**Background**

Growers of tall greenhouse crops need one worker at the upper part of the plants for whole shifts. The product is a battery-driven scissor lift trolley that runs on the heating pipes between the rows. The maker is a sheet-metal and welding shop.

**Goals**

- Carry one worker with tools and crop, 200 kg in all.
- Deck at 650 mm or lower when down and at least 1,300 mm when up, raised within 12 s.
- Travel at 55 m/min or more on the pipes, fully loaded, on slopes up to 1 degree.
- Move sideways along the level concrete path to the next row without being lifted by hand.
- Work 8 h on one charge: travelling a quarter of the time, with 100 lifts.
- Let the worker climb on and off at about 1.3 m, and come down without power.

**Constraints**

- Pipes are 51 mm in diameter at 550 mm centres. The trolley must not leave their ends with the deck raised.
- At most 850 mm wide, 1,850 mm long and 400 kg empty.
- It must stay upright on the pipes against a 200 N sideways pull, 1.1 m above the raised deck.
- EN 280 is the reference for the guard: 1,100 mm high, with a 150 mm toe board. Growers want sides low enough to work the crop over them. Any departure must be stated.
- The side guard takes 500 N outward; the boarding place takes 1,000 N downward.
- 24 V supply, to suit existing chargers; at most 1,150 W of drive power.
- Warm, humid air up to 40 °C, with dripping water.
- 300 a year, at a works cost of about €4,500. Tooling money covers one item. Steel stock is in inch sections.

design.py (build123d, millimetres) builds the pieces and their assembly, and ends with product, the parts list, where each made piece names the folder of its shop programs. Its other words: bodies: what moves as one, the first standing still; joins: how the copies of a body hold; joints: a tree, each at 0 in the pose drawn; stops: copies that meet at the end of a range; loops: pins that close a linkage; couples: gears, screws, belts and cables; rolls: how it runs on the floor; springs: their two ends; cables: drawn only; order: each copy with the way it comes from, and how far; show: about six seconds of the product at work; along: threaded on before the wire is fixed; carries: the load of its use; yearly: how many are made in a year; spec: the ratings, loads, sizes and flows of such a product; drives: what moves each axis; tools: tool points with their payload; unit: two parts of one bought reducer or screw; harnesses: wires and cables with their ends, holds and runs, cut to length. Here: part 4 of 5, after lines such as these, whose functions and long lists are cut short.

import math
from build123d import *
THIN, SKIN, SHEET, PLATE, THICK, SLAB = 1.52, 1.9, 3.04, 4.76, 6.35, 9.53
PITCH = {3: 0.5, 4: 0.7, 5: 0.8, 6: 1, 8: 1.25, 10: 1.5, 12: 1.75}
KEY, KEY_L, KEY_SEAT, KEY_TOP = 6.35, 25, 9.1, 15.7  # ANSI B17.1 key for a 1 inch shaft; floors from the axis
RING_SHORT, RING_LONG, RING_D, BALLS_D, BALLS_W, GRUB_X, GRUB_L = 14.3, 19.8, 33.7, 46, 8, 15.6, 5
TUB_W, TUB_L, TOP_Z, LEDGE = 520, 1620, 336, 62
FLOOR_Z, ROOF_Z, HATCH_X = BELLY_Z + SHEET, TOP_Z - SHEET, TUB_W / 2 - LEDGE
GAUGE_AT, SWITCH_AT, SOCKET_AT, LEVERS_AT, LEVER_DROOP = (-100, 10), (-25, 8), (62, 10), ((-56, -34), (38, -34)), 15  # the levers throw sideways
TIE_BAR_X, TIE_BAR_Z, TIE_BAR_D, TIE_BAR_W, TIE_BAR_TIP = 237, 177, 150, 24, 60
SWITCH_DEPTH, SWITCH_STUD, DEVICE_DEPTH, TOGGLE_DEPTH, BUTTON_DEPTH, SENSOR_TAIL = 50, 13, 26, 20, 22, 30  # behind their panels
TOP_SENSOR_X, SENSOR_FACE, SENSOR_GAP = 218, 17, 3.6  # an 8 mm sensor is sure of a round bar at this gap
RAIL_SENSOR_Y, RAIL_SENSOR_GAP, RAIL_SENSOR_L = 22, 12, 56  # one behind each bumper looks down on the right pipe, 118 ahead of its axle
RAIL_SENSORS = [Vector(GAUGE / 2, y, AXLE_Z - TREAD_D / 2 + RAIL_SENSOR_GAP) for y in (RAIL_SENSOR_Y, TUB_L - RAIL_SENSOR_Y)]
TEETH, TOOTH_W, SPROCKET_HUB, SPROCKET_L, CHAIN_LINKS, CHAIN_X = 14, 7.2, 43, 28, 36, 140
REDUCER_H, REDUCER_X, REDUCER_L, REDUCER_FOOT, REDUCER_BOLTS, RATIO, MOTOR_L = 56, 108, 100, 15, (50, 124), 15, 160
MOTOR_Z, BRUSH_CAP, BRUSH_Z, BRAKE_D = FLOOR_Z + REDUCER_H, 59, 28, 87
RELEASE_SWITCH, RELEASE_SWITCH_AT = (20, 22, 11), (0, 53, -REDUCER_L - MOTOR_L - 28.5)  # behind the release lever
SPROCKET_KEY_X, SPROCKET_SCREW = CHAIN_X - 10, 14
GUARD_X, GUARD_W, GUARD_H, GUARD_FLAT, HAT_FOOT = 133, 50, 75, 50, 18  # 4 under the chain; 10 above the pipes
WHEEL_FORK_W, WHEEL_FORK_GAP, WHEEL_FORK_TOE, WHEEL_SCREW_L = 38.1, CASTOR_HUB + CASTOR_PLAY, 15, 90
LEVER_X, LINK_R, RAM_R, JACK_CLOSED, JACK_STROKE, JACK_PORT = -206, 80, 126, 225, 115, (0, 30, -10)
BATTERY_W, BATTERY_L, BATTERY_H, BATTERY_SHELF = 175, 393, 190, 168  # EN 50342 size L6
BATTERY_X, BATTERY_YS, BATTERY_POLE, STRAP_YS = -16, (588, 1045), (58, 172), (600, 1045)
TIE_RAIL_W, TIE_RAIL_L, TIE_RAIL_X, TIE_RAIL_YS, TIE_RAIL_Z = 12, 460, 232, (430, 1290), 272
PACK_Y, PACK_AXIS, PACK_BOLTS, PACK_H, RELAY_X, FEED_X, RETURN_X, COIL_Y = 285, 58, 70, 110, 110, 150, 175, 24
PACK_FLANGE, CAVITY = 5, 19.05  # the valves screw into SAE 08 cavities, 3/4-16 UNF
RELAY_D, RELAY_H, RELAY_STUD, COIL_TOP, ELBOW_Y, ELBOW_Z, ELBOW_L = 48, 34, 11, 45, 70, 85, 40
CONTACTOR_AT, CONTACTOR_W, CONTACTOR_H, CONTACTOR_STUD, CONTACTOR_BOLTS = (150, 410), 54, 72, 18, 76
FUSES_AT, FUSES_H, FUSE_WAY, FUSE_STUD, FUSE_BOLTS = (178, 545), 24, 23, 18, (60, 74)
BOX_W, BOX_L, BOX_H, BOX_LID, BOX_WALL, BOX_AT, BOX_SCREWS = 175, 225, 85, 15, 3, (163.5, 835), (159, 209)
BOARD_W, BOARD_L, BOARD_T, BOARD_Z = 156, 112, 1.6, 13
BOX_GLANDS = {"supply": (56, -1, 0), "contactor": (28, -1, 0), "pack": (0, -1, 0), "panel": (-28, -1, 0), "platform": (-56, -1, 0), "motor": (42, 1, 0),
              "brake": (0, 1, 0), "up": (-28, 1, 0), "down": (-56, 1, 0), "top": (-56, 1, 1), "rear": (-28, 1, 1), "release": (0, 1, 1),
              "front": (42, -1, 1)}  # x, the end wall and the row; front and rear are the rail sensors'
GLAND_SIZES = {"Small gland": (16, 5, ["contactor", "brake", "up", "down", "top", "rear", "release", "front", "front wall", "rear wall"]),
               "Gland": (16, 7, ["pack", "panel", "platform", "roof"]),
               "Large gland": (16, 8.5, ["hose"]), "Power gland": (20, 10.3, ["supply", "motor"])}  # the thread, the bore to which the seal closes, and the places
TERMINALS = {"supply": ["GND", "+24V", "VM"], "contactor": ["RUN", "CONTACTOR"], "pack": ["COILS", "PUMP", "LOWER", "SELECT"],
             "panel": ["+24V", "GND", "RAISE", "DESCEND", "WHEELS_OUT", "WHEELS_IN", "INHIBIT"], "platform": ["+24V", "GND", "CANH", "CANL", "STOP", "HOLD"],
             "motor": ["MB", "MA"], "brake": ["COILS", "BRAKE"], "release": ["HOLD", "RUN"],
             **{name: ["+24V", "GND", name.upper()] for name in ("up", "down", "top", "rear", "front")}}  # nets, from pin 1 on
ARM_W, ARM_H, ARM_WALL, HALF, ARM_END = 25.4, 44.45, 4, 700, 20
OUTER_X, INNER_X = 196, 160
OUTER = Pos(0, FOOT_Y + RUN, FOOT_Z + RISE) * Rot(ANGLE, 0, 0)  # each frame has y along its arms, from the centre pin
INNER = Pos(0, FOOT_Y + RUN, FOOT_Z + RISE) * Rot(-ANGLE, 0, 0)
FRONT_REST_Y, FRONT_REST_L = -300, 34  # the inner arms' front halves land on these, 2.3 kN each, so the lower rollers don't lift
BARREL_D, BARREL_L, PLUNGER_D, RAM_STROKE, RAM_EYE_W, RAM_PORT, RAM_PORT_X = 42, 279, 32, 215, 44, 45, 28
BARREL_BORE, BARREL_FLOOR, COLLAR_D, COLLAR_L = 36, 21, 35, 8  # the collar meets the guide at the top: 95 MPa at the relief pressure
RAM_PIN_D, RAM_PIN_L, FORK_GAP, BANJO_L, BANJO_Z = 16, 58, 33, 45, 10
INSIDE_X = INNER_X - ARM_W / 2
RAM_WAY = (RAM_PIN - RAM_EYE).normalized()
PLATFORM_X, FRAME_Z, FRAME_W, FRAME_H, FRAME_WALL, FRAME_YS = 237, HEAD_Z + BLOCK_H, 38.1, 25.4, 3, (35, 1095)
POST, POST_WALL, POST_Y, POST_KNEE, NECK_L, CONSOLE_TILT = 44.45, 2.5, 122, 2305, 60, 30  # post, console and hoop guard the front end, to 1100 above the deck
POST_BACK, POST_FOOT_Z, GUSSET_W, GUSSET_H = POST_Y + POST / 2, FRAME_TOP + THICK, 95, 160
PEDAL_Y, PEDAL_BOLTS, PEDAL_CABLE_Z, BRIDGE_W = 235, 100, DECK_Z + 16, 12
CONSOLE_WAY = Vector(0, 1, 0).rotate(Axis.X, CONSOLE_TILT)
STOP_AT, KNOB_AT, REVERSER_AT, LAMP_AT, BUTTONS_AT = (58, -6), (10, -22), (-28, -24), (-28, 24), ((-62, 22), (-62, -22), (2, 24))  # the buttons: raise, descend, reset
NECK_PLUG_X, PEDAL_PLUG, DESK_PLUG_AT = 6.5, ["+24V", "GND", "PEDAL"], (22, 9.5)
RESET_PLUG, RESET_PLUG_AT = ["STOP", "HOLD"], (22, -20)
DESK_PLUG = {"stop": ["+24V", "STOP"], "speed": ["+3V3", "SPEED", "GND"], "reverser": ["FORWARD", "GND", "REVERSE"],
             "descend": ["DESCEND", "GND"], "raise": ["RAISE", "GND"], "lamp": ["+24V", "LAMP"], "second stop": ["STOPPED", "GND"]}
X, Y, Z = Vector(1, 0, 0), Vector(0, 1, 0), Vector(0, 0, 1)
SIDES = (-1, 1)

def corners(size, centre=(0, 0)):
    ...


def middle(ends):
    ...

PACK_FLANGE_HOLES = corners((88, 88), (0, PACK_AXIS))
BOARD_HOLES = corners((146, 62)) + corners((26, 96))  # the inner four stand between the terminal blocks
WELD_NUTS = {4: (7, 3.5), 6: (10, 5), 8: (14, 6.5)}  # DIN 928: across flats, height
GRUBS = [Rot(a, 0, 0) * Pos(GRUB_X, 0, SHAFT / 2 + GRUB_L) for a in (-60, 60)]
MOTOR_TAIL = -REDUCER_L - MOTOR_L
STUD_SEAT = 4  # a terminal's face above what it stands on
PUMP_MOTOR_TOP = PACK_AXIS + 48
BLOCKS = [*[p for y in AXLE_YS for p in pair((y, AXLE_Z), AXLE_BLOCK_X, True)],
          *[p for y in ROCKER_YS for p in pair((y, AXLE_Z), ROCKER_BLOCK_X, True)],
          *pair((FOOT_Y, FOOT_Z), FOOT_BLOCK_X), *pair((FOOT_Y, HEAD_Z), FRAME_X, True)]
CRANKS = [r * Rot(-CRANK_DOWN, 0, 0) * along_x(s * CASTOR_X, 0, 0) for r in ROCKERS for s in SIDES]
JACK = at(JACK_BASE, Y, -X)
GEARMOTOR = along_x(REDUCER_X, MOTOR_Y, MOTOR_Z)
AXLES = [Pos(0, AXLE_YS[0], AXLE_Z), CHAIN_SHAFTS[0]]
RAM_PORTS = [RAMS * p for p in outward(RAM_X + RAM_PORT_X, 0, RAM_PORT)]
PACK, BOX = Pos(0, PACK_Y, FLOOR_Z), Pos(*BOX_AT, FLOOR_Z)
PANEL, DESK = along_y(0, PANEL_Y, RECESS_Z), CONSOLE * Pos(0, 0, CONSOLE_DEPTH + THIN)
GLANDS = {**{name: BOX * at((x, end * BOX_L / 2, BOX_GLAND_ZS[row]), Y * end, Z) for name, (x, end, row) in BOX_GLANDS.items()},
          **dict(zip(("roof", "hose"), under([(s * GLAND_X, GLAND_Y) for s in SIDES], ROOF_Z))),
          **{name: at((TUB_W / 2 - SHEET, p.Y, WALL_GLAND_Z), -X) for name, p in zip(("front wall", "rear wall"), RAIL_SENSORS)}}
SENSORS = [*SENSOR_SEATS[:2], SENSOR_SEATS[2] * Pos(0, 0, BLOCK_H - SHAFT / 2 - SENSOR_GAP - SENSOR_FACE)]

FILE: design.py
# Rails
#   BATTERY 24 V from two 12 V blocks in series; 50 A fuse and main switch to ON, all in 16 mm2; 25 A fuse and 6 mm2 to the charging socket
#   POWER   24 V, 50 A from the contactor, in 16 mm2; it feeds the pump's start relay, 44 A for 9 s; travel is off while the pump runs
#   VM      24 V, 20 A from POWER to the motor board's bridge, in 4 mm2; COILS 24 V, 5 A from VM through a contact of the stop relay K1
#   +24V    24 V, 4 A from ON, for both boards, sensors and switches; the boards make 12 V, 5 V and 3.3 V from it, 0.1 A
#   RUN     24 V, 0.4 A for the coils of K1 and the contactor: from +24V through the stop button (STOP), K1's own holding contact or the
#           console's reset button (HOLD), and the switch on the brake's hand release
# The stop button drops K1 and the contactor: the brake sets, the valves shut and the bridge is disabled, whatever the controllers do.
# Nothing bridges it. After a stop, and after switching on, the reset button picks K1 up, if the mushroom is out and the brake isn't freed by hand.
# The stop button's second contact goes to the console's controller.
# Loads and inputs
#   travel motor, 17 A and 24 A at the bridge's limit: bridge Q6 to Q9, motor cable; its brake, 0.8 A: Q5, brake cable; contactor coil, 0.3 A: Q1, contactor cable
#   start relay, lowering and selector valve, 2 A: Q2 to Q4, pack cable; RUN and VM: inputs, which show a welded contactor
#   sensors for platform down, platform at the top and wheels up: inputs, their own leads
#   front and rear rail sensor: inputs, their own leads; the brake sets when the leading one loses the pipe, and off the pipes the trolley only creeps.
#     With the deck off its rests, travel is held to 0.4 m/s and stops within 0.1 m, with all wheels on the pipes; full speed needs the deck down
#   battery gauge, the two levers and the charging plug's bridge, which bars travel and keeps the brake set: panel cable
#   console, pedal and tilt sensor: console board, CAN in the platform cable

def point_of(frame, *local):
    return (frame * Pos(*local)).position


def way_of(frame, way):
    return point_of(frame, way) - frame.position


def end(copy, by, point, out, **more):
    return {"on": copy, "by": by, "at": Vector(point), "out": Vector(out).normalized(), **more}


def lug(copy, stud, out, second=False):
    return end(copy, "ring M6", Vector(stud) + Z * (STUD_SEAT + 1.5 * second), out, row=Z)


def pole(battery, side, out, second=False):
    return lug(f"Battery-{battery}", (BATTERY_X + BATTERY_POLE[0], BATTERY_YS[battery - 1] + side * BATTERY_POLE[1], FLOOR_Z + BATTERY_SHELF), out, second)


def fuse(way, side, out=None, second=False):
    return lug("Fuse block-1", (FUSES_AT[0] + (way - 3) * FUSE_WAY, FUSES_AT[1] + side * FUSE_STUD, FLOOR_Z + FUSES_H), out or Y * side, second)


def contact(side, out, second=False):
    return lug("Contactor-1", (CONTACTOR_AT[0] + side * CONTACTOR_STUD, CONTACTOR_AT[1], FLOOR_Z + CONTACTOR_H), out, second)


def terminals(*names):
    return {name: {"board": "Motor board-1", "ref": f"J{list(BOX_GLANDS).index(name) + 1}"} for name in names}


def gland(name):
    copy = next(f"{piece}-{names.index(name) + 1}" for piece, (_, _, names) in GLAND_SIZES.items() if name in names)
    return {"by": copy, "at": point_of(GLANDS[name], 0, 0, 7.5), "along": way_of(GLANDS[name], Z)}


def box_glands(*names):
    return {f"{name} gland": gland(name) for name in names}


def rail_tie(side, y, lift):
    """lift is the bundle's radius, negative if it hangs under the rail."""
    k = 1 + (side > 0) + 2 * (y > TUB_L / 2)
    return {"tie": f"Tie rail-{k}", "at": [side * TIE_RAIL_X, y, TIE_RAIL_Z + lift + math.copysign(TIE_RAIL_W / 2, lift)], "along": Y}


def side_tie(y, lift):
    return {"tie": f"Tie rail-{2 + 2 * (y > TUB_L / 2)}", "at": [TIE_RAIL_X - SHEET / 2 - lift, y, TIE_RAIL_Z + 2], "along": Y}


def bar_tie(x, lift):
    return {"tie": f"Tie bar-{1 + (x > 0)}", "at": [x, SHEET + TIE_BAR_D, TIE_BAR_Z + TIE_BAR_W / 2 + lift], "along": X}


def arm_ties(side, lift):
    return {name: {"tie": f"Arm-{1 + (side > 0)}", "at": point_of(OUTER, side * (OUTER_X - ARM_W / 2 - lift), y, -12), "along": way_of(OUTER, Y)}
            for name, y in (("foot", -480), ("shin", FRONT_REST_Y - 55), ("knee", FRONT_REST_Y + 25))}


def cable(kind, first, second, nets, amps, **more):
    colours = ("brown", "blue", "black", "grey", "white", "pink", "violet")
    return {"kind": kind, "from": first, "to": second, "cores": [[net, str(k + 1), str(k + 1), colours[k], amps] for k, net in enumerate(nets)], **more}


def jumper(name, net, size, amps, first, second, *way, after="Strap bolt-4"):
    return {"name": name, "after": after, "ends": {"a": first, "b": second}, "runs": [["a", *way, "b"]], "wires": [[net, "a.1", "b.1", size, amps]]}


def control(copy, where, depth):
    return end(copy, "solder", point_of(DESK, *where, -depth), -CONSOLE_WAY, row=X, pitch=3)


HEAVY_RED, HEAVY_BLACK, RED, BLACK = [f"{size} mm2 {colour} flex" for size in (16, 6) for colour in ("red", "black")]
HOSE = {"kind": "black thermoplastic hydraulic hose DN4, 250 bar", "d": 8, "from": "pump", "to": "ram"}
IN_BOX, PUMP_RETURN = 62, point_of(PACK, RETURN_X, 0, PUMP_MOTOR_TOP)
PUMP_AMPS, TRAVEL_AMPS, COIL_AMPS, LOGIC_AMPS, CHARGE_AMPS = 44, 17, 2, 1, 20
MAIN_AMPS, VM_AMPS = PUMP_AMPS + COIL_AMPS + LOGIC_AMPS, TRAVEL_AMPS + COIL_AMPS
BOARD_FEEDS = [(1, "GND", "link", "blue", VM_AMPS + LOGIC_AMPS), (2, "+24V", "logic", "black", LOGIC_AMPS), (3, "VM", "travel", "brown", VM_AMPS)]
HARNESSES = [
    jumper("Battery link", "MIDDLE", HEAVY_BLACK, MAIN_AMPS, pole(1, 1, Y), pole(2, -1, -Y), 94),
    jumper("Battery plus", "BATTERY", HEAVY_RED, MAIN_AMPS, pole(1, -1, X), fuse(1, 1, -X), 260, [92, 480, 250], [88, 550, 180]),
    jumper("Pump feed", "POWER", HEAVY_RED, PUMP_AMPS, contact(-1, -Y), lug("Start relay-1", point_of(PACK, RELAY_X, RELAY_STUD, PUMP_MOTOR_TOP + RELAY_H), Y), 130, after="Box screw-4"),
    jumper("Pump link", "PUMPING", HEAVY_RED, PUMP_AMPS, lug("Start relay-1", point_of(PACK, RELAY_X, -RELAY_STUD, PUMP_MOTOR_TOP + RELAY_H), -Y),
           lug("Pump motor-1", point_of(PACK, FEED_X, 0, PUMP_MOTOR_TOP), -Y), 95, after="Box screw-4"),
    jumper("Travel feed", "POWER", HEAVY_RED, VM_AMPS, contact(-1, Y, True), fuse(3, -1), 125, after="Box screw-4"),
    jumper("Logic feed", "ON", HEAVY_RED, LOGIC_AMPS, contact(1, Y, True), fuse(4, -1), 120, after="Box screw-4"),
    {"name": "Supply", "after": "Box screw-4",
     "ends": {"main fuse": fuse(1, -1), "charging fuse": fuse(2, -1), "contactor": contact(1, -Y), "pump": lug("Pump motor-1", PUMP_RETURN, -Y, True),
              **{name: end("Switch contacts-1", "ring M6", point_of(PANEL, SWITCH_AT[0], SWITCH_AT[1] + s * SWITCH_STUD, -SWITCH_DEPTH - STUD_SEAT), X, row=Y)
                 for name, s in (("switch in", 1), ("switch out", -1))},
              "socket": end("Charging socket-1", "screw", point_of(PANEL, *SOCKET_AT, -DEVICE_DEPTH), Y, row=Z, pitch=8)},
     "holds": {"t1": rail_tie(1, 370, -5.3), "t2": rail_tie(1, 270, -7), "fork": {"at": [190, 205, 252], "along": Vector(1, 1).normalized()}},
     "runs": [["main fuse", 240, [160, 470, 215], "t1", 105, "t2", 85, "fork", 235, [90, 165, 290], "switch in"], ["charging fuse", 225, [185, 470, 215], "t1"],
              ["contactor", 175, "t2"], ["pump", 80, "fork"], ["fork", 235, [90, 150, 235], "switch out"], ["fork", 190, [100, 175, 262], "socket"]],
     "wires": [["FUSED", "main fuse.1", "switch in.1", HEAVY_RED, MAIN_AMPS], ["ON", "switch out.1", "contactor.1", HEAVY_RED, MAIN_AMPS],
               ["CHARGE", "charging fuse.1", "socket.1", RED, CHARGE_AMPS], ["GND", "pump.1", "socket.2", BLACK, CHARGE_AMPS]]},
    {"name": "Return", "after": "Strap bolt-4",
     "ends": {"battery": pole(2, 1, X), "pump": lug("Pump motor-1", PUMP_RETURN, Y), "link": fuse(5, -1)},
     "holds": {"t1": rail_tie(1, 1080, -5.3), "t2": rail_tie(1, 630, -5.3), "t3": rail_tie(1, 520, -5.3)},
     "runs": [["battery", 250, "t1", 460, "t2", 112, "t3", 245, [195, 400, 235], "pump"], ["t3", 200, [230, 455, 200], "link"]],
     "wires": [["GND", "battery.1", "pump.1", HEAVY_BLACK, PUMP_AMPS], ["GND", "battery.1", "link.1", BLACK, VM_AMPS + LOGIC_AMPS]]},
    {"name": "Board supply", "after": "Box screw-4",
     "ends": {**terminals("supply"), "strip": {"by": "strip", "at": [212, 655, 143], "along": Y}, "travel": fuse(3, 1), "logic": fuse(4, 1), "link": fuse(5, 1)},
     "holds": box_glands("supply"),
     "runs": [["supply", IN_BOX, "supply gland", 60, "strip"], ["strip", 95, "travel"], ["strip", 85, "logic"], ["strip", 85, "link"]],
     "cables": [{"kind": "3x4 cable", "from": "supply", "to": "strip", "cores": [[net, str(k), str(k), colour, amps] for k, net, _, colour, amps in BOARD_FEEDS]}],
     "wires": [[net, f"strip.{k}", f"{way}.1", f"4 mm2 {colour}", amps] for k, net, way, colour, amps in BOARD_FEEDS]},
    {"name": "Drive", "after": "Box screw-4",
     "ends": {**terminals("motor", "brake", "release", "up", "down", "top"),
              "brushes": end("Motor stator-1", "lead", point_of(GEARMOTOR, -BRUSH_CAP, 0, MOTOR_TAIL + BRUSH_Z), -Y),
              "magnet": end("Motor brake-1", "lead", point_of(GEARMOTOR, -BRAKE_D / 2, 0, MOTOR_TAIL - 20), -Y),
              "release switch": end("Release switch-1", "lead", point_of(GEARMOTOR, RELEASE_SWITCH_AT) - Y * RELEASE_SWITCH[0] / 2, -Y),
              "up sensor": end("Proximity sensor-2", "lead", point_of(SENSORS[1], 0, 0, -SENSOR_TAIL), -Y),
              "down sensor": end("Proximity sensor-1", "lead", point_of(SENSORS[0], 0, 0, -SENSOR_TAIL), -Z),
              "top sensor": end("Proximity sensor-3", "lead", point_of(SENSORS[2], 0, 0, -SENSOR_TAIL), -Z)},
     "holds": {**box_glands("motor", "brake", "release", "up", "down", "top"), "t1": side_tie(1150, 8.8), "t2": side_tie(1210, 8.8),
               "t3": rail_tie(1, 1330, 2.3), "t4": rail_tie(1, 1440, 2.3), "t5": rail_tie(-1, 1200, 4), "t6": rail_tie(-1, 1080, 2.3),
               "fork": {"at": [-20, 1280, 205], "along": X}},
     "runs": [["motor", IN_BOX, "motor gland", 260, "t1", 60, "t2", 300, [120, 1280, 240], "fork", 160, "brushes"], ["fork", 230, [-130, 1275, 195], "magnet"],
              ["fork", 240, [-140, 1290, 225], "release switch"],
              ["brake", IN_BOX, "brake gland", 265, "t1"], ["up", IN_BOX, "up gland", 275, "t1"], ["down", IN_BOX, "down gland", 280, [140, 1050, 205], "t1"],
              ["release", 75, "release gland", 245, "t1"], ["top", 75, "top gland", 258, "t1"],
              ["t5", 190, [-212, 1090, 255], "top sensor"],
              ["t2", 122, "t3", 112, "t4", 190, [130, 1495, 265], "down sensor"],
              ["t2", 545, [150, 1275, 280], [-150, 1275, 280], "t5", 122, "t6", 215, [-243, 1000, 185], "up sensor"]],
     "cables": [cable("2x4 cable", "motor", "brushes", TERMINALS["motor"], TRAVEL_AMPS), cable("2x0.5 cable", "brake", "magnet", TERMINALS["brake"], 0.8),
                cable("2x0.5 cable", "release", "release switch", TERMINALS["release"], 0.35),
                *[cable("3x0.34 cable", name, f"{name} sensor", TERMINALS[name], 0.02) for name in ("up", "down", "top")]]},
    {"name": "Rail sensor", "after": "Box screw-4",
     "ends": {**terminals("rear"), "sensor": end("Rail sensor-2", "lead", RAIL_SENSORS[1] + Z * RAIL_SENSOR_L, Z)},
     "holds": {**box_glands("rear", "rear wall"), "t1": rail_tie(1, 1120, 2.3), "t2": rail_tie(1, 1240, 2.3), "t3": side_tie(1370, 2.3), "t4": rail_tie(1, 1470, -2.3)},
     "runs": [["rear", 75, "rear gland", 235, [185, 1030, 262], "t1", 122, "t2", 133, "t3", 103, "t4", 235, [208, 1512, 225], [200, 1545, 182], [197, 1580, 157], "rear wall gland",
               86, [292, RAIL_SENSORS[1].Y, 132], "sensor"]],
     "cables": [cable("3x0.34 cable", "rear", "sensor", TERMINALS["rear"], 0.02)]},
    {"name": "Coils", "after": "Box screw-4",
     "ends": {**terminals("contactor", "pack"), "strip": {"by": "strip", "at": [120, 350, 295], "along": X},
              "coil": end("Contactor-1", "spade 6.3", (CONTACTOR_AT[0] + CONTACTOR_W / 2, CONTACTOR_AT[1], FLOOR_Z + 45), X, row=Y, pitch=14),
              "relay": end("Start relay-1", "spade 6.3", point_of(PACK, RELAY_X - RELAY_D / 2, 0, PUMP_MOTOR_TOP + 16), -X, row=Z, pitch=10),
              **{name: end(f"{name.capitalize()} valve-1", "spade 6.3", point_of(PACK, 20, s * COIL_Y, PACK_H + COIL_TOP), Z, row=Y, pitch=10)
                 for name, s in (("lowering", -1), ("selector", 1))}},
     "holds": {**box_glands("contactor", "pack"), "t1": rail_tie(1, 560, 5), "t2": rail_tie(1, 440, 3.3)},
     "runs": [["contactor", IN_BOX, "contactor gland", 245, [205, 620, 265], "t1", 260, [215, 490, 270], [240, 420, 200], "coil"], ["pack", IN_BOX, "pack gland", 255, "t1", 122, "t2", 165, "strip"],
              ["strip", 135, [60, 320, 255], "relay"], ["strip", 160, [45, 290, 310], "lowering"], ["strip", 130, [45, 330, 305], "selector"]],
     "cables": [cable("2x0.5 cable", "contactor", "coil", TERMINALS["contactor"], 0.35), cable("4x0.75 cable", "pack", "strip", TERMINALS["pack"], COIL_AMPS)],
     "wires": [wire for k, (name, colour) in enumerate((("relay", "blue"), ("lowering", "black"), ("selector", "grey")), 1)
               for wire in (["COILS", "strip.1", f"{name}.1", "0.75 mm2 brown", 0.8], [TERMINALS["pack"][k], f"strip.{k + 1}", f"{name}.2", f"0.75 mm2 {colour}", 0.8])]},
    {"name": "Controls", "after": "Block bolt-24",
     "ends": {**terminals("panel", "platform", "front"), "console": {"board": "Console board-1", "ref": "J1"}, "strip": {"by": "strip", "at": [30, 160, 205], "along": X},
              "front sensor": end("Rail sensor-1", "lead", RAIL_SENSORS[0] + Z * RAIL_SENSOR_L, Z),
              "gauge": end("Battery gauge-1", "screw", point_of(PANEL, *GAUGE_AT, -DEVICE_DEPTH), Y, row=X, pitch=6),
              "inhibit": end("Charging socket-1", "screw", point_of(PANEL, SOCKET_AT[0] - 7, SOCKET_AT[1], -DEVICE_DEPTH), Y),
              **{f"lever {k}": end(f"Lever switch-{k}", "screw", point_of(PANEL, *p, -THIN - TOGGLE_DEPTH), Y, row=X, pitch=8) for k, p in enumerate(LEVERS_AT, 1)}},
     "holds": {**box_glands("panel", "platform", "front", "front wall"), "t1": side_tie(590, 6.8), "t2": side_tie(455, 6.8), "t3": side_tie(310, 6.8),
               "t4": bar_tie(110, 5.8), "t5": bar_tie(-72, 3.5), "t6": {"tie": "Tie bar-2", "at": [TIE_BAR_X - HAT_FOOT + 3.3, 125, TIE_BAR_Z], "along": Y},
               "roof": gland("roof"), **arm_ties(-1, 3.5), "head": {"tie": "Arm-3", "at": point_of(INNER, 3.5 - INSIDE_X, -545, 12), "along": way_of(INNER, Y)},
               "post": {"tie": "Tie bridge-1", "at": [-10, POST_Y + BRIDGE_W / 2 + 3.5, FRAME_Z - SHEET / 2], "along": Z}},
     "runs": [["panel", IN_BOX, "panel gland", 225, "t1", 138, "t2", 148, "t3", 245, "t4", 85, "strip"], ["strip", 180, "gauge"], ["strip", 125, "lever 1"], ["strip", 75, "lever 2"],
              ["strip", 105, "inhibit"], ["front", 75, "front gland", 185, "t1"],
              ["t3", 220, "t6", 175, [215, 70, 148], [195, 40, 148], "front wall gland", 86, [292, RAIL_SENSORS[0].Y, 132], "front sensor"],
              ["platform", IN_BOX, "platform gland", 265, "t1"], ["t4", 186, "t5", 180, "roof", 255, "foot", 126, "shin", 80.5, "knee"],
              ["knee", 695, point_of(OUTER, -130, -170, 70), point_of(INNER, -115, -380, 25), "head", 270, [-45, 190, 1120],
               "post", 1132, [-8, POST_Y, middle((FRAME_Z, POST_KNEE))], [-8, POST_Y, POST_KNEE - 40], "console"]],
     "cables": [cable("7x0.5 cable", "panel", "strip", TERMINALS["panel"], 0.05), cable("6x0.34 screened robot cable", "platform", "console", TERMINALS["platform"], 0.5),
                cable("3x0.34 cable", "front", "front sensor", TERMINALS["front"], 0.02)],
     "wires": [["+24V", "strip.1", "gauge.1", "0.5 mm2 brown", 0.02], ["GND", "strip.2", "gauge.2", "0.5 mm2 blue", 0.02], ["INHIBIT", "strip.7", "inhibit.1", "0.5 mm2 violet", 0.01],
               *[["+24V", "strip.1", f"lever {k}.2", "0.5 mm2 brown", 0.01] for k in (1, 2)],
               *[[TERMINALS["panel"][k + 2], f"strip.{k + 3}", f"lever {1 + k // 2}.{1 + 2 * (k % 2)}", f"0.5 mm2 {colour}", 0.01]
                 for k, colour in enumerate(("black", "grey", "white", "pink"))]]},
    {"name": "Pedal", "after": "Block bolt-24",
     "ends": {"pedal": end("Pedal base-1", "lead", (0, PEDAL_Y - 15, PEDAL_CABLE_Z), -Y), "console": {"board": "Console board-1", "ref": "J2", "fitted_in_place": True}},
     "holds": {"wall": {"by": "Grommet-1", "at": [0, POST_BACK - POST_WALL / 2, PEDAL_CABLE_Z], "along": Y}},
     "runs": [["pedal", 80, "wall", 1098, [4, POST_Y - 14, PEDAL_CABLE_Z + 30], [8, POST_Y, POST_KNEE - 40], "console"]],
     "cables": [cable("3x0.34 cable", "pedal", "console", PEDAL_PLUG, 0.02)]},
    {"name": "Console", "after": "Board screw-8",
     "ends": {"plug": {"board": "Console board-1", "ref": "J3"},
              **{name: end("Stop contacts-1", "screw", point_of(DESK, STOP_AT[0] - 15, STOP_AT[1] - 10, -depth), X, row=CONSOLE_WAY, pitch=6)
                 for name, depth in (("stop", 36), ("second stop", 22))},
              "speed": control("Potentiometer-1", KNOB_AT, THIN + 13), "reverser": control("Direction switch-1", REVERSER_AT, THIN + TOGGLE_DEPTH),
              "raise": control("Push button-1", BUTTONS_AT[0], BUTTON_DEPTH), "descend": control("Push button-2", BUTTONS_AT[1], BUTTON_DEPTH),
              "lamp": control("Signal lamp-1", LAMP_AT, BUTTON_DEPTH)},
     "runs": [["plug", length, name] for name, length in zip(DESK_PLUG, (70, 85, 95, 115, 115, 90, 85))],
     "wires": [[net, f"plug.{k}", pin, f"AWG22 {'black' if net == 'GND' else 'red' if net[0] == '+' else 'white'}", 0.35 if pin[:4] == "stop" else 0.02]
               for k, (net, pin) in enumerate(((net, f"{name}.{i}") for name, nets in DESK_PLUG.items() for i, net in enumerate(nets, 1)), 1)]},
    {"name": "Reset", "after": "Board screw-8",
     "ends": {"plug": {"board": "Console board-1", "ref": "J4"}, "button": control("Push button-3", BUTTONS_AT[2], BUTTON_DEPTH)},
     "runs": [["plug", 95, "button"]],
     "wires": [[net, f"plug.{k}", f"button.{k}", "AWG22 blue", 0.35] for k, net in enumerate(RESET_PLUG, 1)]},
    {"name": "Lift hose", "after": "Block bolt-24",
     "ends": {"pump": end("Pump block-1", "fitting", point_of(PACK, ELBOW_L, -ELBOW_Y, ELBOW_Z), X, fitted_in_place=True),  # a screw-together fitting
              "ram": end("Burst valve-1", "fitting", point_of(RAM_PORTS[1], BANJO_L, 0, BANJO_Z), RAM_WAY)},
     "holds": {"roof": gland("hose"), **arm_ties(1, 4.2)},
     "runs": [["pump", 205, "roof", 255, "foot", 126, "shin", 80.5, "knee", 540, point_of(OUTER, 135, -170, 70), "ram"]], "cables": [HOSE]},
    {"name": "Transfer hose", "after": "Box screw-4",
     "ends": {"pump": end("Pump block-1", "fitting", point_of(PACK, -ELBOW_L, ELBOW_Y, ELBOW_Z), -X), "ram": end("Jack barrel-1", "fitting", point_of(JACK, *JACK_PORT), -Y)},
     "holds": {"t1": rail_tie(-1, 520, -4.2), "t2": rail_tie(-1, 640, -4.2)},
     "runs": [["pump", 300, "t1", 122, "t2", 245, "ram"]], "cables": [HOSE]},
]

# ---- Product ----

def n(piece, first=1, last=None):
    """The names of a run of copies."""
    return [f"{piece}-{k}" for k in range(first, (last or first) + 1)]


def made(material, finish, *names):
    return {name: {"folder": name.lower().replace(" ", "_"), "material": material, "finish": finish} for name in names}


def thread(male, d, start, end, pitch=None):
    ends = [[0, 0, p] if isinstance(p, (int, float)) else list(p) for p in (start, end)]
    return {"male": male, "d": d, "pitch": pitch or PITCH[d], "from": ends[0], "to": ends[1]}


def unit(sold_as, material, finish, grams, *threads):
    return {"bought": sold_as, "material": material, "finish": finish, "grams": grams, **({"threads": list(threads)} if threads else {})}


def bolts(m, length, *names):
    grams = round(0.0062 * m * m * (length + 2.6 * m))
    return dict.fromkeys(names, unit(f"hex flange bolt M{m} x {length}, class 8.8, zinc plated, serrated, DIN 6921", "steel, class 8.8", "zinc steel", grams, thread(True, m, -2, -length)))


def nuts(m, *names):
    return dict.fromkeys(names, unit(f"serrated flange nut M{m}, class 8, zinc plated, DIN 6923", "steel, class 8", "zinc steel", {6: 3.8, 8: 7.9}[m], thread(False, m, 0, m)))


def weld_nuts(m, *names):
    return dict.fromkeys(names, unit(f"square weld nut M{m}, plain steel, DIN 928", S235, GREY, {4: 1, 6: 2.8, 8: 7.4}[m], thread(False, m, 0, WELD_NUTS[m][1])))


def shoulder(d, length, *names):
    grams, long = round(0.0062 * d * d * (length + 24)), {10: 13, 12: 16}[d]
    return dict.fromkeys(names, unit(f"shoulder screw {d} x {length}, M{d - 2}, ISO 7379, 12.9, zinc flake, with locking patch", "alloy steel 12.9", "zinc steel", grams, thread(True, d - 2, 0, -long)))


def standard(size, *names):
    return dict.fromkeys(names, {"bought": size, "finish": "zinc steel"})


def join(how, these, those):
    """Pairs the copies in turn; where one list is shorter, each of its copies takes its share of the other."""
    count = max(len(these), len(those))
    return [[these[k * len(these) // count], those[k * len(those) // count], how] for k in range(count)]


def weld(these, those):  # MAG fillet welds, before powder coating
    return join("weld", these, those)


def put(names, way=None, travel=60):
    return [{"put": names, **({"from": list(way), "travel": travel} if way else {})}]


def lead(names, *moves):
    return [{"put": names, "path": [list(m) for m in moves]}]


def swing(names, pivot, axis, angle, *moves):
    return [{**lead(names, *moves)[0], "turn": {"at": list(pivot), "axis": list(axis), "angle": angle}}]


def from_sides(piece, first=1, travel=60, inward=False):
    """A left and a right copy, each from its own side."""
    return [step for k, s in enumerate(SIDES) for step in put(n(piece, first + k), X * (-s if inward else s), travel)]


def group(name, *steps):
    return [{"group": name, "steps": sum(steps, [])}]


def bearings(first, travel):
    steps = []
    for k, s in zip((first, first + 1), SIDES):
        steps += put(n("Pillow block", k) + n("Bearing ring", k), X * s, travel)
        for i, grub in enumerate(GRUBS):
            steps += put(n("Grub screw", 2 * k - 1 + i), way_of(BLOCKS[k - 1] * grub, Z), 20)
    return steps


def hinge(name, on, moves, point, limits=None, axis=X, **more):
    return {"name": name, "type": "hinge", "on": on, "moves": moves, "at": list(point), "axis": list(axis), **({"range": limits} if limits else {}), **more}


def slide(name, on, moves, point, axis, limits):
    return {"name": name, "type": "slide", "on": on, "moves": moves, "at": list(point), "axis": list(axis), "range": limits}


S235, S355 = "mild steel S235", "structural steel S355"
TEMPERED = "alloy steel 42CrMo4"  # quenched and tempered to 32 HRC, yield 750 MPa: the ram shaft bears 339
GREY, GREEN = "#39434f paint", "#48a828 paint"
SOLD = {
    "block": "pillow block UCP205-16, shaft 25.4, 36.5 high, bolts 105 apart, with grub screws",
    "gearmotor": "planetary gearbox motor 24 V 333 W, 15:1, 200 rpm, 13 N m, with 24 V spring brake of 2 N m, hand release and its microswitch, 24 V 2 A",
    "ram": "hydraulic cylinder, single-acting plunger 32 x 215, stop collar for full pressure, bushed eyes, 200 bar",
    "jack": "hydraulic cylinder, single-acting 20/12 x 115, clevises for 12 mm pins, 200 bar",
    "pack": "hydraulic power pack manifold with gear pump 0.8 cm3, check valve, relief valve 180 bar, lowering throttle 1.2 l/min and 1.2 l tank",
    "pump motor": "DC pump motor 24 V 800 W, 3000 rpm, with start relay",
    "switch": "battery main switch 22 mm, 48 V 100 A, red handle, plate 64 x 64",
    "stop": "emergency stop switch, red mushroom 40 mm, for a 22 mm hole, 2 NC, 24 V 3 A, IP65",
    "lever": "lever switch 24 V 5 A, sprung to its middle, sealed, M12, with a handle of 60",
    "pedal": "foot switch, inductive, 24 V PNP, IP67, 80 x 134",
}
PORTS = [thread(False, 13.2, (s * RAM_PORT_X, 0, RAM_PORT), (s * BARREL_BORE / 2, 0, RAM_PORT), 1.337) for s in SIDES]  # G 1/4

PIECES = {
    **made(S235, GREY, "Tub", "Front plate", "Rear plate", "Recess", "Front top", "Rear top", "Hatch frame", "Sensor tab", "Skirt", "Skirt cap", "Nut plate",
           "Panel", "Tie bar", "Tie rail", "Chain guard", "Battery strap", "Battery stop", "Anchor", "Sensor bracket", "Short lever", "Long lever", "Wheel fork", "Beam cap",
           "Beam lug", "Axle bearer", "Stile shelf", "Guard cheek", "Post", "Neck", "Post foot", "Tie bridge", "Gusset", "Mid rail", "Front hoop", "Side toe plate",
           "Stay lug", "Front toe plate", "Gate toe plate", "Gate", "Gate bar", "Hinge barrel", "Hinge lug", "Gate stop", "Tool box", "Carrier sleeve", "Carrier hook",
           "Console plate", "Console case", "Console end"),
    **made(S355, GREY, "Rocker shaft", "Side beam", "Cross beam", "Upper track", "Track tie", "Deck edge", "Deck bearer", "Carrier bar", "Service bar",
           "Rest beam", "Wheel crank", "Wheel beam", "Step", "Track stub", "Top rail"),
    **made(S235, GREEN, "Bumper", "Left track", "Right track", "Shoe plate", "Shoe socket", "Arm cap", "Cross tube", "Inner brace", "Outer brace", "Side sleeve", "Middle sleeve",
           "Left rest", "Right rest"),
    **made(S355, GREEN, "Arm", "Outer doubler", "Inner doubler", "Foot doubler", "Outer boss", "Inner boss", "Foot shaft", "Head shaft",
           "Upper roller shaft", "Ram beam", "Ram fork", "Ram cheek", "Front rest"),
    **made(S235, "zinc steel", "End washer", "Rocker link"),
    **made(S355, "zinc steel", "Ladder stile", "Ladder rung"),
    **made("steel C45", "zinc steel", "Front axle", "Drive axle", "Lower roller shaft"),
    **made(TEMPERED, "zinc steel", "Ram pin", "Ram shaft"),
    **made(TEMPERED, GREEN, "Centre pin"),
    **made("cast iron", "#1d2026 paint", "Rail wheel"),
    **made("acetal (POM)", "black plastic", "Roller"),
    **made("aluminium 5052-H32", "aluminium", "Deck"),
    **made("aluminium 5052-H32", GREY, "Cover"),
    **made("spring steel", "black paint", "Return spring"),
    **made("FR4", "green", "Motor board", "Console board"),
    "Pillow block": unit(SOLD["block"], "cast iron", GREY, 715),
    "Bearing ring": unit(SOLD["block"], "bearing steel 100Cr6", "bright steel", 86, *[thread(False, 6, *[(g * Pos(0, 0, z)).position for z in (-1, -GRUB_L)]) for g in GRUBS]),
    "Pivot bush": unit("flanged composite bush 25 x 28 x 11.5, flange 35", "mild steel strip with sintered bronze and PTFE lining", "tin-plated steel", 15),
    "Key": unit("parallel key 6.35 x 6.35 x 25, round ends, steel C45", "steel C45", "steel", 7),
    "Circlip": {**unit("retaining ring for a 16 mm shaft, 1 thick, DIN 471", "spring steel", "blackened spring steel", 0.8), "flexible": True},
    **dict.fromkeys(("Clevis clip", "Beam clip"), {**unit("retaining ring for a 12 mm shaft, 1 thick, DIN 471", "spring steel", "blackened spring steel", 0.5), "flexible": True}),
    "Clevis pin": unit("clevis pin 12, grip 22, with circlip groove, steel C45, zinc plated", "steel C45", "zinc steel", 29),
    "Beam pin": unit("clevis pin 12, grip 32, with circlip groove, steel C45, zinc plated", "steel C45", "zinc steel", 38),
    "Crank pin": unit("slotted spring pin 8 x 40, heavy duty, ISO 8752, 43 kN", "spring steel", "blackened spring steel", 9.4),
    "Crank bush": unit("flanged composite bush 12 x 14 x 9, flange 20", "mild steel strip with sintered bronze and PTFE lining", "tin-plated steel", 4),
    "Wheel screw": unit("hex bolt M12 x 90, class 8.8, zinc plated, ISO 4014", "steel, class 8.8", "zinc steel", 96, thread(True, 12, 30 - WHEEL_SCREW_L, -WHEEL_SCREW_L)),
    "Pivot shim": unit("shim rings 25 x 35, DIN 988, a pack of 1.5", "steel", "steel", 5.5),
    "Roller shim": unit("shim rings 18 x 25, DIN 988, a pack of 2", "steel", "steel", 3.7),
    "Sprocket": unit("sprocket 08B-1, 14 teeth, bore 25.4, keyway 6.35", "steel C45", "steel", 260, thread(False, 6, (SPROCKET_HUB / 2, 0, SPROCKET_SCREW), (KEY_TOP, 0, SPROCKET_SCREW))),
    "Chain": unit("roller chain 08B-1, simplex, 36 pitches, nickel plated", "steel", "steel", 320),
    "Reducer": unit(SOLD["gearmotor"], "aluminium", "aluminium", 1700,
                    *[thread(False, 8, (x, -REDUCER_H, z), (x, REDUCER_FOOT - REDUCER_H, z)) for x, z in corners(REDUCER_BOLTS[::-1], (0, -REDUCER_L / 2))]),
    "Reducer output": unit(SOLD["gearmotor"], "steel", "steel", 1200),
    "Motor stator": unit(SOLD["gearmotor"], "steel", "black paint", 2700),
    "Motor armature": unit(SOLD["gearmotor"], "steel and copper", "copper", 1700),
    "Motor brake": unit(SOLD["gearmotor"], "steel", "zinc steel", 850),
    "Release switch": unit(SOLD["gearmotor"], "PA6", "black plastic", 8),
    "Transfer wheel": unit("polyurethane wheel 80 x 50, bore 12, ball-bearing, aluminium centre, 300 kg", "aluminium", "black plastic", 410),
    "Ram barrel": unit(SOLD["ram"], "steel", GREEN, 1380, *PORTS),
    "Ram seal": unit(SOLD["ram"], "polyurethane", "blue plastic", 2),
    "Ram plunger": unit(SOLD["ram"], "steel, hard chromed", "chrome", 1800),
    "Link pipe": unit("hydraulic swivel union, 2 x G 1/4 male, 400 bar", "steel", "zinc steel", 90, thread(True, 13.2, 22, 31, 1.337), thread(True, 13.2, -22, -31, 1.337)),
    "Burst valve": unit("hose-burst valve in a banjo fitting, G 1/4, 350 bar", "steel", "zinc steel", 110, thread(True, 13.2, 0, -9, 1.337)),
    "Port plug": unit("screw plug G 1/4 with seal, DIN 908", "steel", "zinc steel", 15, thread(True, 13.2, 0, -9, 1.337)),
    "Jack barrel": unit(SOLD["jack"], "steel", "black paint", 650),
    "Jack rod": unit(SOLD["jack"], "steel, hard chromed", "chrome", 260),
    "Pump block": unit(SOLD["pack"], "aluminium", "aluminium", 2600, *[thread(False, 8, (0, s * PACK_BOLTS / 2, 0), (0, s * PACK_BOLTS / 2, 18)) for s in SIDES],
                       *[thread(False, CAVITY, (0, s * COIL_Y, PACK_H), (0, s * COIL_Y, PACK_H - 14), 1.588) for s in SIDES],
                       *[thread(False, 6, (s * 35, y, z), (s * 20, y, z)) for s in SIDES for y, z in PACK_FLANGE_HOLES]),
    "Pump motor": unit(SOLD["pump motor"], "steel", "black paint", 3400),
    "Oil tank": unit(SOLD["pack"], "HDPE", "white plastic", 1200),
    "Start relay": unit(SOLD["pump motor"], "steel", "zinc steel", 300),
    **{name: unit(f"solenoid seat valve {ways}, 3/4-16 UNF, 24 V 18 W, with {override} override", "steel", "black plastic", 250, thread(True, CAVITY, 0, -12, 1.588))
       for name, ways, override in (("Lowering valve", "2/2, normally closed", "pull-cable"), ("Selector valve", "3/2", "hand"))},
    "Hatch gasket": unit("self-adhesive EPDM foam strip 15 x 3", "EPDM foam", "black rubber", 25),
    "Cover plug": unit("rubber blanking grommet for a 25 mm hole in 3 mm", "rubber", "black rubber", 3),
    "Rest pad": unit("self-adhesive polyurethane pad 25 x 25 x 4, 90 Shore A", "polyurethane", "black rubber", 3),
    **dict.fromkeys(("Stile plug", "Lug plug"), unit("ribbed tube end plug for tube dia. 25.4 x 1-2.5", "polyethylene", "black plastic", 3)),
    **dict.fromkeys(("Flat plug", "Stub plug", "Beam plug"), unit("ribbed tube end plug for tube 31.75 x 22.2 x 1-2.5", "polyethylene", "black plastic", 5)),
    "Gate spring": unit("torsion spring, wire 3.5, coil 17.5, 19 turns, 65 degrees of preload", "stainless spring steel 301", "stainless steel", 86),
    "Battery": unit("sealed gel lead-acid traction battery 12 V 110 Ah, size L6, M6 studs, with handles", "PP and lead", "#23408e plastic", 30000),
    "Contactor": unit("DC contactor 100 A, coil 24 V 8 W", "PA6", "black plastic", 450),
    "Fuse block": unit("fuse block 32 V with sealed automatic fuses 50 A, 25 A, 20 A and 4 A that reset when switched off, bus bar and return link", "PA6", "#a82020 plastic", 260),
    "Board box": unit("enclosure base 225 x 175 x 85, IP66, with brass inserts", "PC", "light grey plastic", 420,
                      *[thread(False, 4, (x, y, a), (x, y, b)) for x, y in corners(BOX_SCREWS) for a, b in ((0, 12), (BOX_H, BOX_H - 14))],
                      *[thread(False, 3, (x, y, BOARD_Z), (x, y, BOX_WALL)) for x, y in BOARD_HOLES]),
    "Box lid": unit("enclosure lid 225 x 175 x 15 with gasket", "PC", "light grey plastic", 180),
    **{name: unit(f"nylon cable gland M16, clamping range {cables} mm, IP68", "PA6", "black plastic", 6.4, thread(True, 16, 0, -8, 1.5))
       for name, cables in zip(GLAND_SIZES, ("2 to 6", "4 to 8", "5 to 10"))},
    "Power gland": unit("nylon cable gland M20, clamping range 7 to 13 mm, IP68", "PA6", "black plastic", 10, thread(True, 20, 0, -8, 1.5)),
    "Power gland nut": unit("locknut M20 x 1.5, nylon", "PA6", "black plastic", 1.6, thread(False, 20, 0, 5, 1.5)),
    "Gland nut": unit("locknut M16 x 1.5, nylon", "PA6", "black plastic", 1.3, thread(False, 16, 0, 5, 1.5)),
    "Console gasket": unit("self-adhesive EPDM foam strip 5.5 x 3", "EPDM foam", "black rubber", 2),
    "Grip mat": unit("self-adhesive anti-slip sheet, 1 thick, cut to size", "PVC", "black plastic", 270),
    "Step mat": unit("self-adhesive anti-slip tread, 1 thick, cut to size", "PVC", "black plastic", 190),
    "Spring cotter": {**unit("R-clip, wire 2.5, for a 16 mm bar, zinc plated", "spring steel", "zinc steel", 4), "flexible": True},
    "Grommet": unit("push-in rubber grommet, bore 6, for a 12 mm hole in 2.5 mm", "rubber", "black rubber", 1),
    "Proximity sensor": unit("inductive proximity sensor M12, 24 V PNP, 8 mm range, with lead", "brass", "nickel", 30, thread(True, 12, SENSOR_FACE, -20, 1)),
    "Sensor nut": unit("panel nut M12 x 1, 17 across flats", "brass", "nickel", 4, thread(False, 12, 0, 4, 1)),
    "Rail sensor": unit("inductive proximity sensor M18, 24 V PNP, 20 mm range, IP67, with lead", "PBT", "black plastic", 30, thread(True, 18, 10, RAIL_SENSOR_L - 4, 1)),
    "Rail sensor nut": unit("panel nut M18 x 1, 24 across flats", "PA6", "black plastic", 1.2, thread(False, 18, 0, 4, 1)),
    "Main switch": unit(SOLD["switch"], "PA6", "#e6dcc0 plastic", 40, thread(True, 22, 0, -10, 1.5)),
    "Switch handle": unit(SOLD["switch"], "PA6", "#c0281e plastic", 20),
    "Switch contacts": unit(SOLD["switch"], "PA6", "black plastic", 160, thread(False, 22, -THIN, -12, 1.5)),
    "Charging socket": unit("charging socket 24 V 25 A, two poles and an inhibit pin, with cap, 22 mm", "PA6", "#dcdcec plastic", 70, thread(True, 22, 0, -10, 1.5)),
    "Battery gauge": unit("battery gauge 24 V 0.3 W, LED bar, 22 mm", "PC", "#2a3038 plastic", 30, thread(True, 22, 0, -10, 1.5)),
    "Fixing ring": unit("panel ring nut M22 x 1.5", "PA6", "grey plastic", 4, thread(False, 22, 0, 6, 1.5)),
    "Direction switch": unit("toggle switch 24 V 5 A, three positions, sealed, M12", "PA6", "black plastic", 25, thread(True, 12, 8, -1, 1)),
    "Release knob": unit("pull knob with Bowden cable, panel bush M12", "PA6", "black plastic", 12, thread(True, 12, 0, -10, 1)),
    "Brake knob": unit("twist-to-lock pull knob with Bowden cable, panel bush M12", "PA6", "black plastic", 12, thread(True, 12, 0, -10, 1)),
    "Lever switch": unit(SOLD["lever"], "PA6", "black plastic", 25, thread(True, 12, 8, -1, 1)),
    "Lever grip": unit(SOLD["lever"], "PA6", "#e2c832 plastic", 10),
    "Switch nut": unit("panel nut M12 x 1, 15 across flats", "brass", "nickel", 2, thread(False, 12, 0, 3, 1)),
    "Stop button": unit(SOLD["stop"], "PA6", "yellow plastic", 14, thread(True, 22, 0, -10, 1.5)),
    "Stop head": unit(SOLD["stop"], "PA6", "#c0281e plastic", 14),
    "Stop contacts": unit(SOLD["stop"], "PA6", "grey plastic", 17, thread(False, 22, -THIN, -12, 1.5)),
    "Push button": unit("panel push button 16 mm, momentary, 1 NO, 24 V 2 A, IP65", "stainless steel", "stainless steel", 14, thread(True, 16, 0, -10, 1)),
    "Signal lamp": unit("signal lamp 16 mm, LED, 24 V, green", "PC", "green plastic", 9, thread(True, 16, 0, -10, 1)),
    "Button nut": unit("panel nut M16 x 1", "brass", "nickel", 3, thread(False, 16, 0, 3, 1)),
    "Potentiometer": unit("rotary potentiometer 24 mm, 10k linear, sealed, splined shaft, M12", "steel", "zinc steel", 25, thread(True, 12, 7, -1, 1)),
    "Speed knob": unit("push-on control knob 30 x 18, 6 mm splined shaft", "ABS", "black plastic", 8),
    "Pedal base": unit(SOLD["pedal"], "aluminium", "black paint", 280),
    "Pedal treadle": unit(SOLD["pedal"], "aluminium", "black paint", 90),
    "Case standoff": unit("brass spacer pillar M4 x 60, tapped at both ends", "brass", "brass", 20, thread(False, 4, 0, 10), thread(False, 4, 60, 50)),
    "Board standoff": unit("brass spacer pillar M3 x 10, tapped through", "brass", "brass", 1.8, thread(False, 3, 0, 5), thread(False, 3, 10, 5)),
    "Bumper stud": unit("weld stud M8 x 16, ISO 13918 PT, steel 4.8, copper plated", S235, "copper plated steel", 5.3, thread(True, 8, 2, 16)),
    "Rivet": {**unit("sealed blind rivet 4.8 x 10, domed head, stainless steel", "stainless steel 304", "stainless steel", 2.5), "set": True},
    **bolts(10, 30, "Block bolt", "End bolt"), **bolts(8, 20, "Shoe bolt"), **bolts(8, 16, "Pack bolt", "Reducer bolt"),
    **bolts(6, 40, "Ladder bolt"), **bolts(6, 16, "Switchgear bolt", "Pedal bolt"), **bolts(6, 12, "Guard bolt", "Strap bolt"),
    **nuts(8, "Bumper nut"), **nuts(6, "Ladder nut", "Pedal nut"),
    **weld_nuts(8, "Front nut", "Track nut", "Shoe nut"), **weld_nuts(6, "Guard nut", "Strap nut", "Switchgear nut"), **weld_nuts(4, "Panel nut"),
    **shoulder(12, 45, "Anchor screw"), **shoulder(12, 30, "Eye screw"), **shoulder(10, 80, "Upper hinge screw"), **shoulder(10, 10, "Lower hinge screw"),
    **standard("ISO7380 M8x16", "Front screw", "Track screw"), **standard("ISO7380 M5x10", "Cover screw"), **standard("ISO7380 M4x25", "Lid screw"),
    **standard("ISO7380 M4x10", "Case screw", "Panel screw", "Box screw"), **standard("ISO7380 M3x6", "Board screw"), **standard("ISO4026 M6x6", "Sprocket screw"),
    **standard("ISO4026 M6x5", "Grub screw"), **standard("ISO7380 M6x16", "Flange screw"), **standard("ISO7040 M12", "Wheel nut"), **standard("ISO7089 M12", "Link washer"),
}

CONSOLE_CONTROLS = (n("Console case") + n("Console end", 1, 2) + n("Stop button") + n("Stop head") + n("Stop contacts") + n("Push button", 1, 3) + n("Signal lamp")
                    + n("Button nut", 1, 4) + n("Potentiometer") + n("Speed knob") + n("Direction switch") + n("Switch nut", 3, 4))
BEAM_PIECES, BEAM_BODIES = ("Beam plug", "Beam pin", "Beam clip", "Wheel fork", "Wheel screw", "Wheel nut"), ("left wheel beam", "right wheel beam")
BODIES = {
    "chassis": n("Tub"),
    "front axle": n("Front axle") + [c for p in ("Rail wheel", "Key", "Bearing ring", "End washer", "End bolt") for c in n(p, 1, 2)],
    "drive axle": n("Drive axle") + [c for p in ("Rail wheel", "Key", "Bearing ring", "End washer", "End bolt") for c in n(p, 3, 4)]
    + n("Key", 5) + n("Sprocket") + n("Sprocket screw"),
    "reducer output": n("Reducer output") + n("Key", 6) + n("Sprocket", 2) + n("Sprocket screw", 2),
    "armature": n("Motor armature"),
    "front rocker": n("Rocker shaft") + n("Short lever") + n("Clevis pin") + n("Clevis clip") + n("Link washer") + n("Bearing ring", 5, 6)
    + n("Wheel crank", 1, 2) + n("Crank pin", 1, 2) + n("Crank bush", 1, 4),
    "rear rocker": n("Rocker shaft", 2) + n("Long lever") + n("Clevis pin", 2) + n("Clevis clip", 2) + n("Link washer", 2) + n("Bearing ring", 7, 8)
    + n("Wheel crank", 3, 4) + n("Crank pin", 3, 4) + n("Crank bush", 5, 8),
    **{body: n("Wheel beam", k) + n("Beam lug", 4 * k - 3, 4 * k) + [c for p in BEAM_PIECES for c in n(p, 2 * k - 1, 2 * k)] for k, body in enumerate(BEAM_BODIES, 1)},
    "rocker link": n("Rocker link") + n("Eye screw"),
    **{f"transfer wheel {k}": n("Transfer wheel", k) for k in range(1, 5)},
    **{f"roller {k}": n("Roller", k) + n("Roller shim", k) for k in range(1, 5)},
    "jack barrel": n("Jack barrel") + n("Clevis pin", 3) + n("Clevis clip", 3),
    "jack rod": n("Jack rod") + n("Clevis pin", 4) + n("Clevis clip", 4),
    "outer frame": n("Arm cap", 1, 4) + n("Foot shaft") + n("Upper roller shaft") + n("Outer brace") + n("Ram beam") + n("Ram fork", 1, 4) + n("Bearing ring", 9, 10)
    + n("End washer", 5, 6) + n("End bolt", 5, 6) + n("Rest pad", 3, 4)
    + [c for p in ("Arm", "Outer doubler", "Foot doubler", "Front rest", "Outer boss", "Centre pin", "Pivot shim", "Ram pin", "Circlip") for c in n(p, 1, 2)],
    "inner frame": n("Arm", 3, 4) + n("Arm cap", 5, 8) + n("Head shaft") + n("Lower roller shaft") + n("Inner brace") + n("Ram shaft") + n("Middle sleeve")
    + n("Pivot bush", 1, 4) + n("Bearing ring", 11, 12) + n("End washer", 7, 8) + n("End bolt", 7, 8)
    + [c for p in ("Inner doubler", "Inner boss", "Cross tube", "Ram cheek", "Side sleeve") for c in n(p, 1, 2)],
    "ram barrels": n("Ram barrel", 1, 2) + n("Ram seal", 1, 2) + n("Link pipe") + n("Burst valve") + n("Port plug"),
    "left plunger": n("Ram plunger"),
    "right plunger": n("Ram plunger", 2),
    "platform": [c for p in ("Deck", "Step", "Step mat", "Track tie", "Post", "Neck", "Post foot", "Tie bridge", "Top rail", "Mid rail", "Front hoop", "Gate stop", "Gate spring", "Tool box", "Carrier bar",
                             "Carrier sleeve", "Carrier hook", "Pedal base", "Pedal treadle", "Grommet", "Grip mat", "Console plate", "Console gasket", "Console board") for c in n(p)]
    + [c for p in ("Side beam", "Cross beam", "Upper track", "Deck edge", "Gusset", "Stay lug", "Side toe plate", "Front toe plate",
                   "Track stub", "Hinge lug", "Pedal bolt", "Pedal nut") for c in n(p, 1, 2)] + n("Stub plug", 1, 4)
    + n("Beam cap", 1, 4) + n("Lug plug", 1, 4) + n("Flat plug", 1, 6) + n("Deck bearer", 1, 6) + n("Rivet", 1, 12) + n("Pillow block", 11, 12) + n("Nut plate", 11, 12)
    + n("Block bolt", 21, 24) + n("Case standoff", 1, 4) + n("Case screw", 1, 8) + n("Board standoff", 1, 4) + n("Board screw", 1, 8) + CONSOLE_CONTROLS,
    "gate": n("Gate") + n("Gate toe plate") + n("Gate bar") + n("Hinge barrel") + n("Lower hinge screw") + n("Upper hinge screw"),
}

for k, body in enumerate(("front axle", "drive axle", "front rocker", "rear rocker", "outer frame", "inner frame")):
    BODIES[body] += n("Grub screw", 4 * k + 1, 4 * k + 4)

JOINS = [
    *weld(n("Tub"), n("Front plate") + n("Rear plate") + n("Front top") + n("Rear top") + n("Hatch frame") + n("Rest beam") + n("Skirt", 1, 2)
          + n("Nut plate", 1, 10) + n("Anchor") + n("Sensor bracket") + n("Skirt cap", 1, 4) + n("Tie rail", 1, 4) + n("Battery stop", 1, 4)),
    *weld(n("Tub"), n("Axle bearer", 1, 2) + n("Stile shelf", 1, 2)), *weld(n("Axle bearer", 1, 2), n("Nut plate", 1, 4)), *weld(n("Rear plate"), n("Stile shelf", 1, 2)),
    *weld(n("Hatch frame"), n("Front top") + n("Rear top") + n("Rest beam")), *weld(n("Left track") + n("Right track"), n("Left rest") + n("Right rest")),
    *weld(n("Track nut", 1, 8) + n("Shoe nut") + n("Shoe nut", 4) + n("Guard nut", 1, 2) + n("Strap nut", 1, 4) + n("Switchgear nut", 1, 4), n("Tub")),
    *weld(n("Rear top"), n("Shoe nut", 2, 3)), *weld(n("Recess"), n("Panel nut", 1, 4)), *weld(n("Tie bar", 1, 2), n("Front nut", 1, 2)),
    *weld(n("Chain guard"), n("Guard cheek", 1, 2)), *weld(n("Console case"), n("Console end", 1, 2)), *weld(n("Step"), n("Upper track", 1, 2) + n("Track tie")),
    *weld(n("Front plate"), n("Recess") + n("Front top")), *weld(n("Rear plate"), n("Rear top")), *weld(n("Skirt", 1, 2), n("Skirt cap", 1, 4)),
    *weld(n("Skirt cap", 1, 2), n("Sensor tab", 1, 2)), *weld(n("Bumper", 1, 2), n("Bumper stud", 1, 6)), *weld(n("Shoe plate", 1, 2), n("Shoe socket", 1, 2)),
    *[j for stile in n("Ladder stile", 1, 2) for j in weld([stile], n("Ladder rung", 1, 3))],
    *weld(n("Rocker shaft", 1, 2), n("Short lever") + n("Long lever")), *weld(n("Wheel beam", 1, 2), n("Wheel fork", 1, 4)), *weld(n("Wheel beam", 1, 2), n("Beam lug", 1, 8)),
    *join("press", n("Crank pin", 1, 4), n("Rocker shaft", 1, 2)), *join("press", n("Crank pin", 1, 4), n("Wheel crank", 1, 4)),
    *join("press", n("Crank bush", 1, 8), n("Wheel crank", 1, 4)), *join("press", n("Beam plug", 1, 4) + n("Stub plug", 1, 4), n("Wheel beam", 1, 2) + n("Track stub", 1, 2)),
    *weld(n("Front rest", 1, 2), n("Arm", 1, 2)), *weld(n("Track stub", 1, 2), n("Upper track", 1, 2)),
    *weld(n("Arm", 1, 4), n("Arm cap", 1, 8)), *weld(n("Arm", 1, 4), n("Outer boss", 1, 2) + n("Inner boss", 1, 2)),
    *weld(n("Arm", 1, 4), n("Outer doubler", 1, 2) + n("Inner doubler", 1, 2)), *weld(n("Arm", 1, 4), n("Foot doubler", 1, 2) + n("Ram cheek", 1, 2)),
    *[j for arm in n("Arm", 1, 2) for j in weld([arm], n("Foot shaft") + n("Upper roller shaft") + n("Outer brace") + n("Ram beam"))],
    *[j for arm in n("Arm", 3, 4) for j in weld([arm], n("Head shaft") + n("Cross tube", 1, 2))],
    *weld(n("Ram beam"), n("Outer doubler", 1, 2) + n("Ram fork", 1, 4)), *weld(n("Inner brace"), n("Ram cheek", 1, 2)), *weld(n("Ram cheek", 1, 2), n("Side sleeve", 1, 2)),
    *weld(n("Side beam", 1, 2), n("Nut plate", 11, 12)),  # only at the tube's mouth, before its cap goes on
    *[j for p in (n("Beam cap", 1, 2), n("Beam cap", 3, 4), n("Upper track", 1, 2), n("Deck edge", 1, 2), n("Cross beam"), n("Cross beam", 2))
      for j in weld(n("Side beam", 1, 2), p)],
    *[j for edge in n("Deck edge", 1, 2) for j in weld([edge], n("Deck bearer", 1, 6) + n("Top rail"))],
    *weld(n("Deck edge", 1, 2), n("Stay lug", 1, 2)), *weld(n("Deck edge", 1, 2), n("Side toe plate", 1, 2)), *weld(n("Track tie"), n("Upper track", 1, 2)),
    *weld(n("Post"), n("Cross beam", 1, 2) + n("Post foot") + n("Tie bridge") + n("Gusset", 1, 2) + n("Neck") + n("Top rail") + n("Mid rail") + n("Tool box") + n("Carrier sleeve")),
    *weld(n("Post foot"), n("Cross beam", 1, 2) + n("Gusset", 1, 2) + n("Front toe plate", 1, 2)),
    *weld(n("Front toe plate", 1, 2), n("Side toe plate", 1, 2)), *weld(n("Gusset", 1, 2), n("Front toe plate", 1, 2)),
    *weld(n("Mid rail"), n("Stay lug", 1, 2)), *weld(n("Top rail"), n("Mid rail") + n("Hinge lug", 1, 2) + n("Gate stop") + n("Front hoop")),
    *weld(n("Neck"), n("Console plate")), *weld(n("Carrier bar"), n("Carrier sleeve") + n("Carrier hook")), *weld(n("Gate"), n("Gate bar") + n("Hinge barrel") + n("Gate toe plate")),
    *join("press", n("Pivot bush", 1, 4), n("Inner boss", 1, 2)), *join("press", n("Centre pin", 1, 2), n("Outer boss", 1, 2)),
    *join("press", n("Stile plug", 1, 2) + n("Lug plug", 1, 4), n("Ladder stile", 1, 2) + n("Stay lug", 1, 2) * 2),
    *join("press", n("Flat plug", 1, 6), n("Track tie") * 2 + n("Deck edge", 1, 2) * 2),
    *join("press", n("Speed knob"), n("Potentiometer")),  # on splines, which are left off
    *join("press", n("Switch handle"), n("Main switch")),  # it comes screwed to the switch's square spindle
    *join("clamp", n("Spring cotter", 1, 2), n("Service bar")),
    *join("glue", n("Grip mat") + n("Step mat") + n("Console gasket") + n("Hatch gasket"), n("Deck") + n("Step") + n("Console plate") + n("Hatch frame")),
    *join("glue", n("Rest pad", 1, 4), n("Left rest") + n("Right rest") + n("Front rest", 1, 2)),
]


def wheel_set(name, axle_name, k, *first):
    return group(name, put(n(axle_name)), *first, bearings(k, 140), put(n("Key", k, k + 1), way_of(AXLES[k // 2], Z)),
                 from_sides("Rail wheel", k, 110), from_sides("End washer", k), from_sides("End bolt", k))


def rocker(name, lever_name, k):
    cranks = []
    for i, s in enumerate(SIDES, 2 * k - 1):
        cranks += group(f"crank {i}", put(n("Wheel crank", i)), from_sides("Crank bush", 2 * i - 1, 20))
        cranks += put([f"@crank {i}"], X * s) + put(n("Crank pin", i), way_of(CRANKS[0], Y))
    return group(name, put(n("Rocker shaft", k)), put(n(lever_name), -X, 150), bearings(2 * k + 3, 130), cranks)


def wheel_beam(k):
    first, last = 2 * k - 1, 2 * k
    ends = [put(n("Beam plug", i), Y * s) + put(n("Wheel screw", i), Y * -s, 100) + put(n("Wheel nut", i), Y * s) for i, s in enumerate(SIDES, first)]
    return group(BEAM_BODIES[k - 1], put(n("Wheel beam", k)), from_sides("Beam lug", 4 * k - 3), from_sides("Beam lug", 4 * k - 1),
                 put(n("Wheel fork", first, last), -Z), put(n("Transfer wheel", first, last), -Z, 80), *ends)


def wall_gland(k, side):
    """From behind an end of the tub: toward the middle, over the axle bearer, and out through the top."""
    return lead(n("Small gland", k), X * -240, Y * -side * 60, Z * 25, Y * -side * 170, Z * 200)
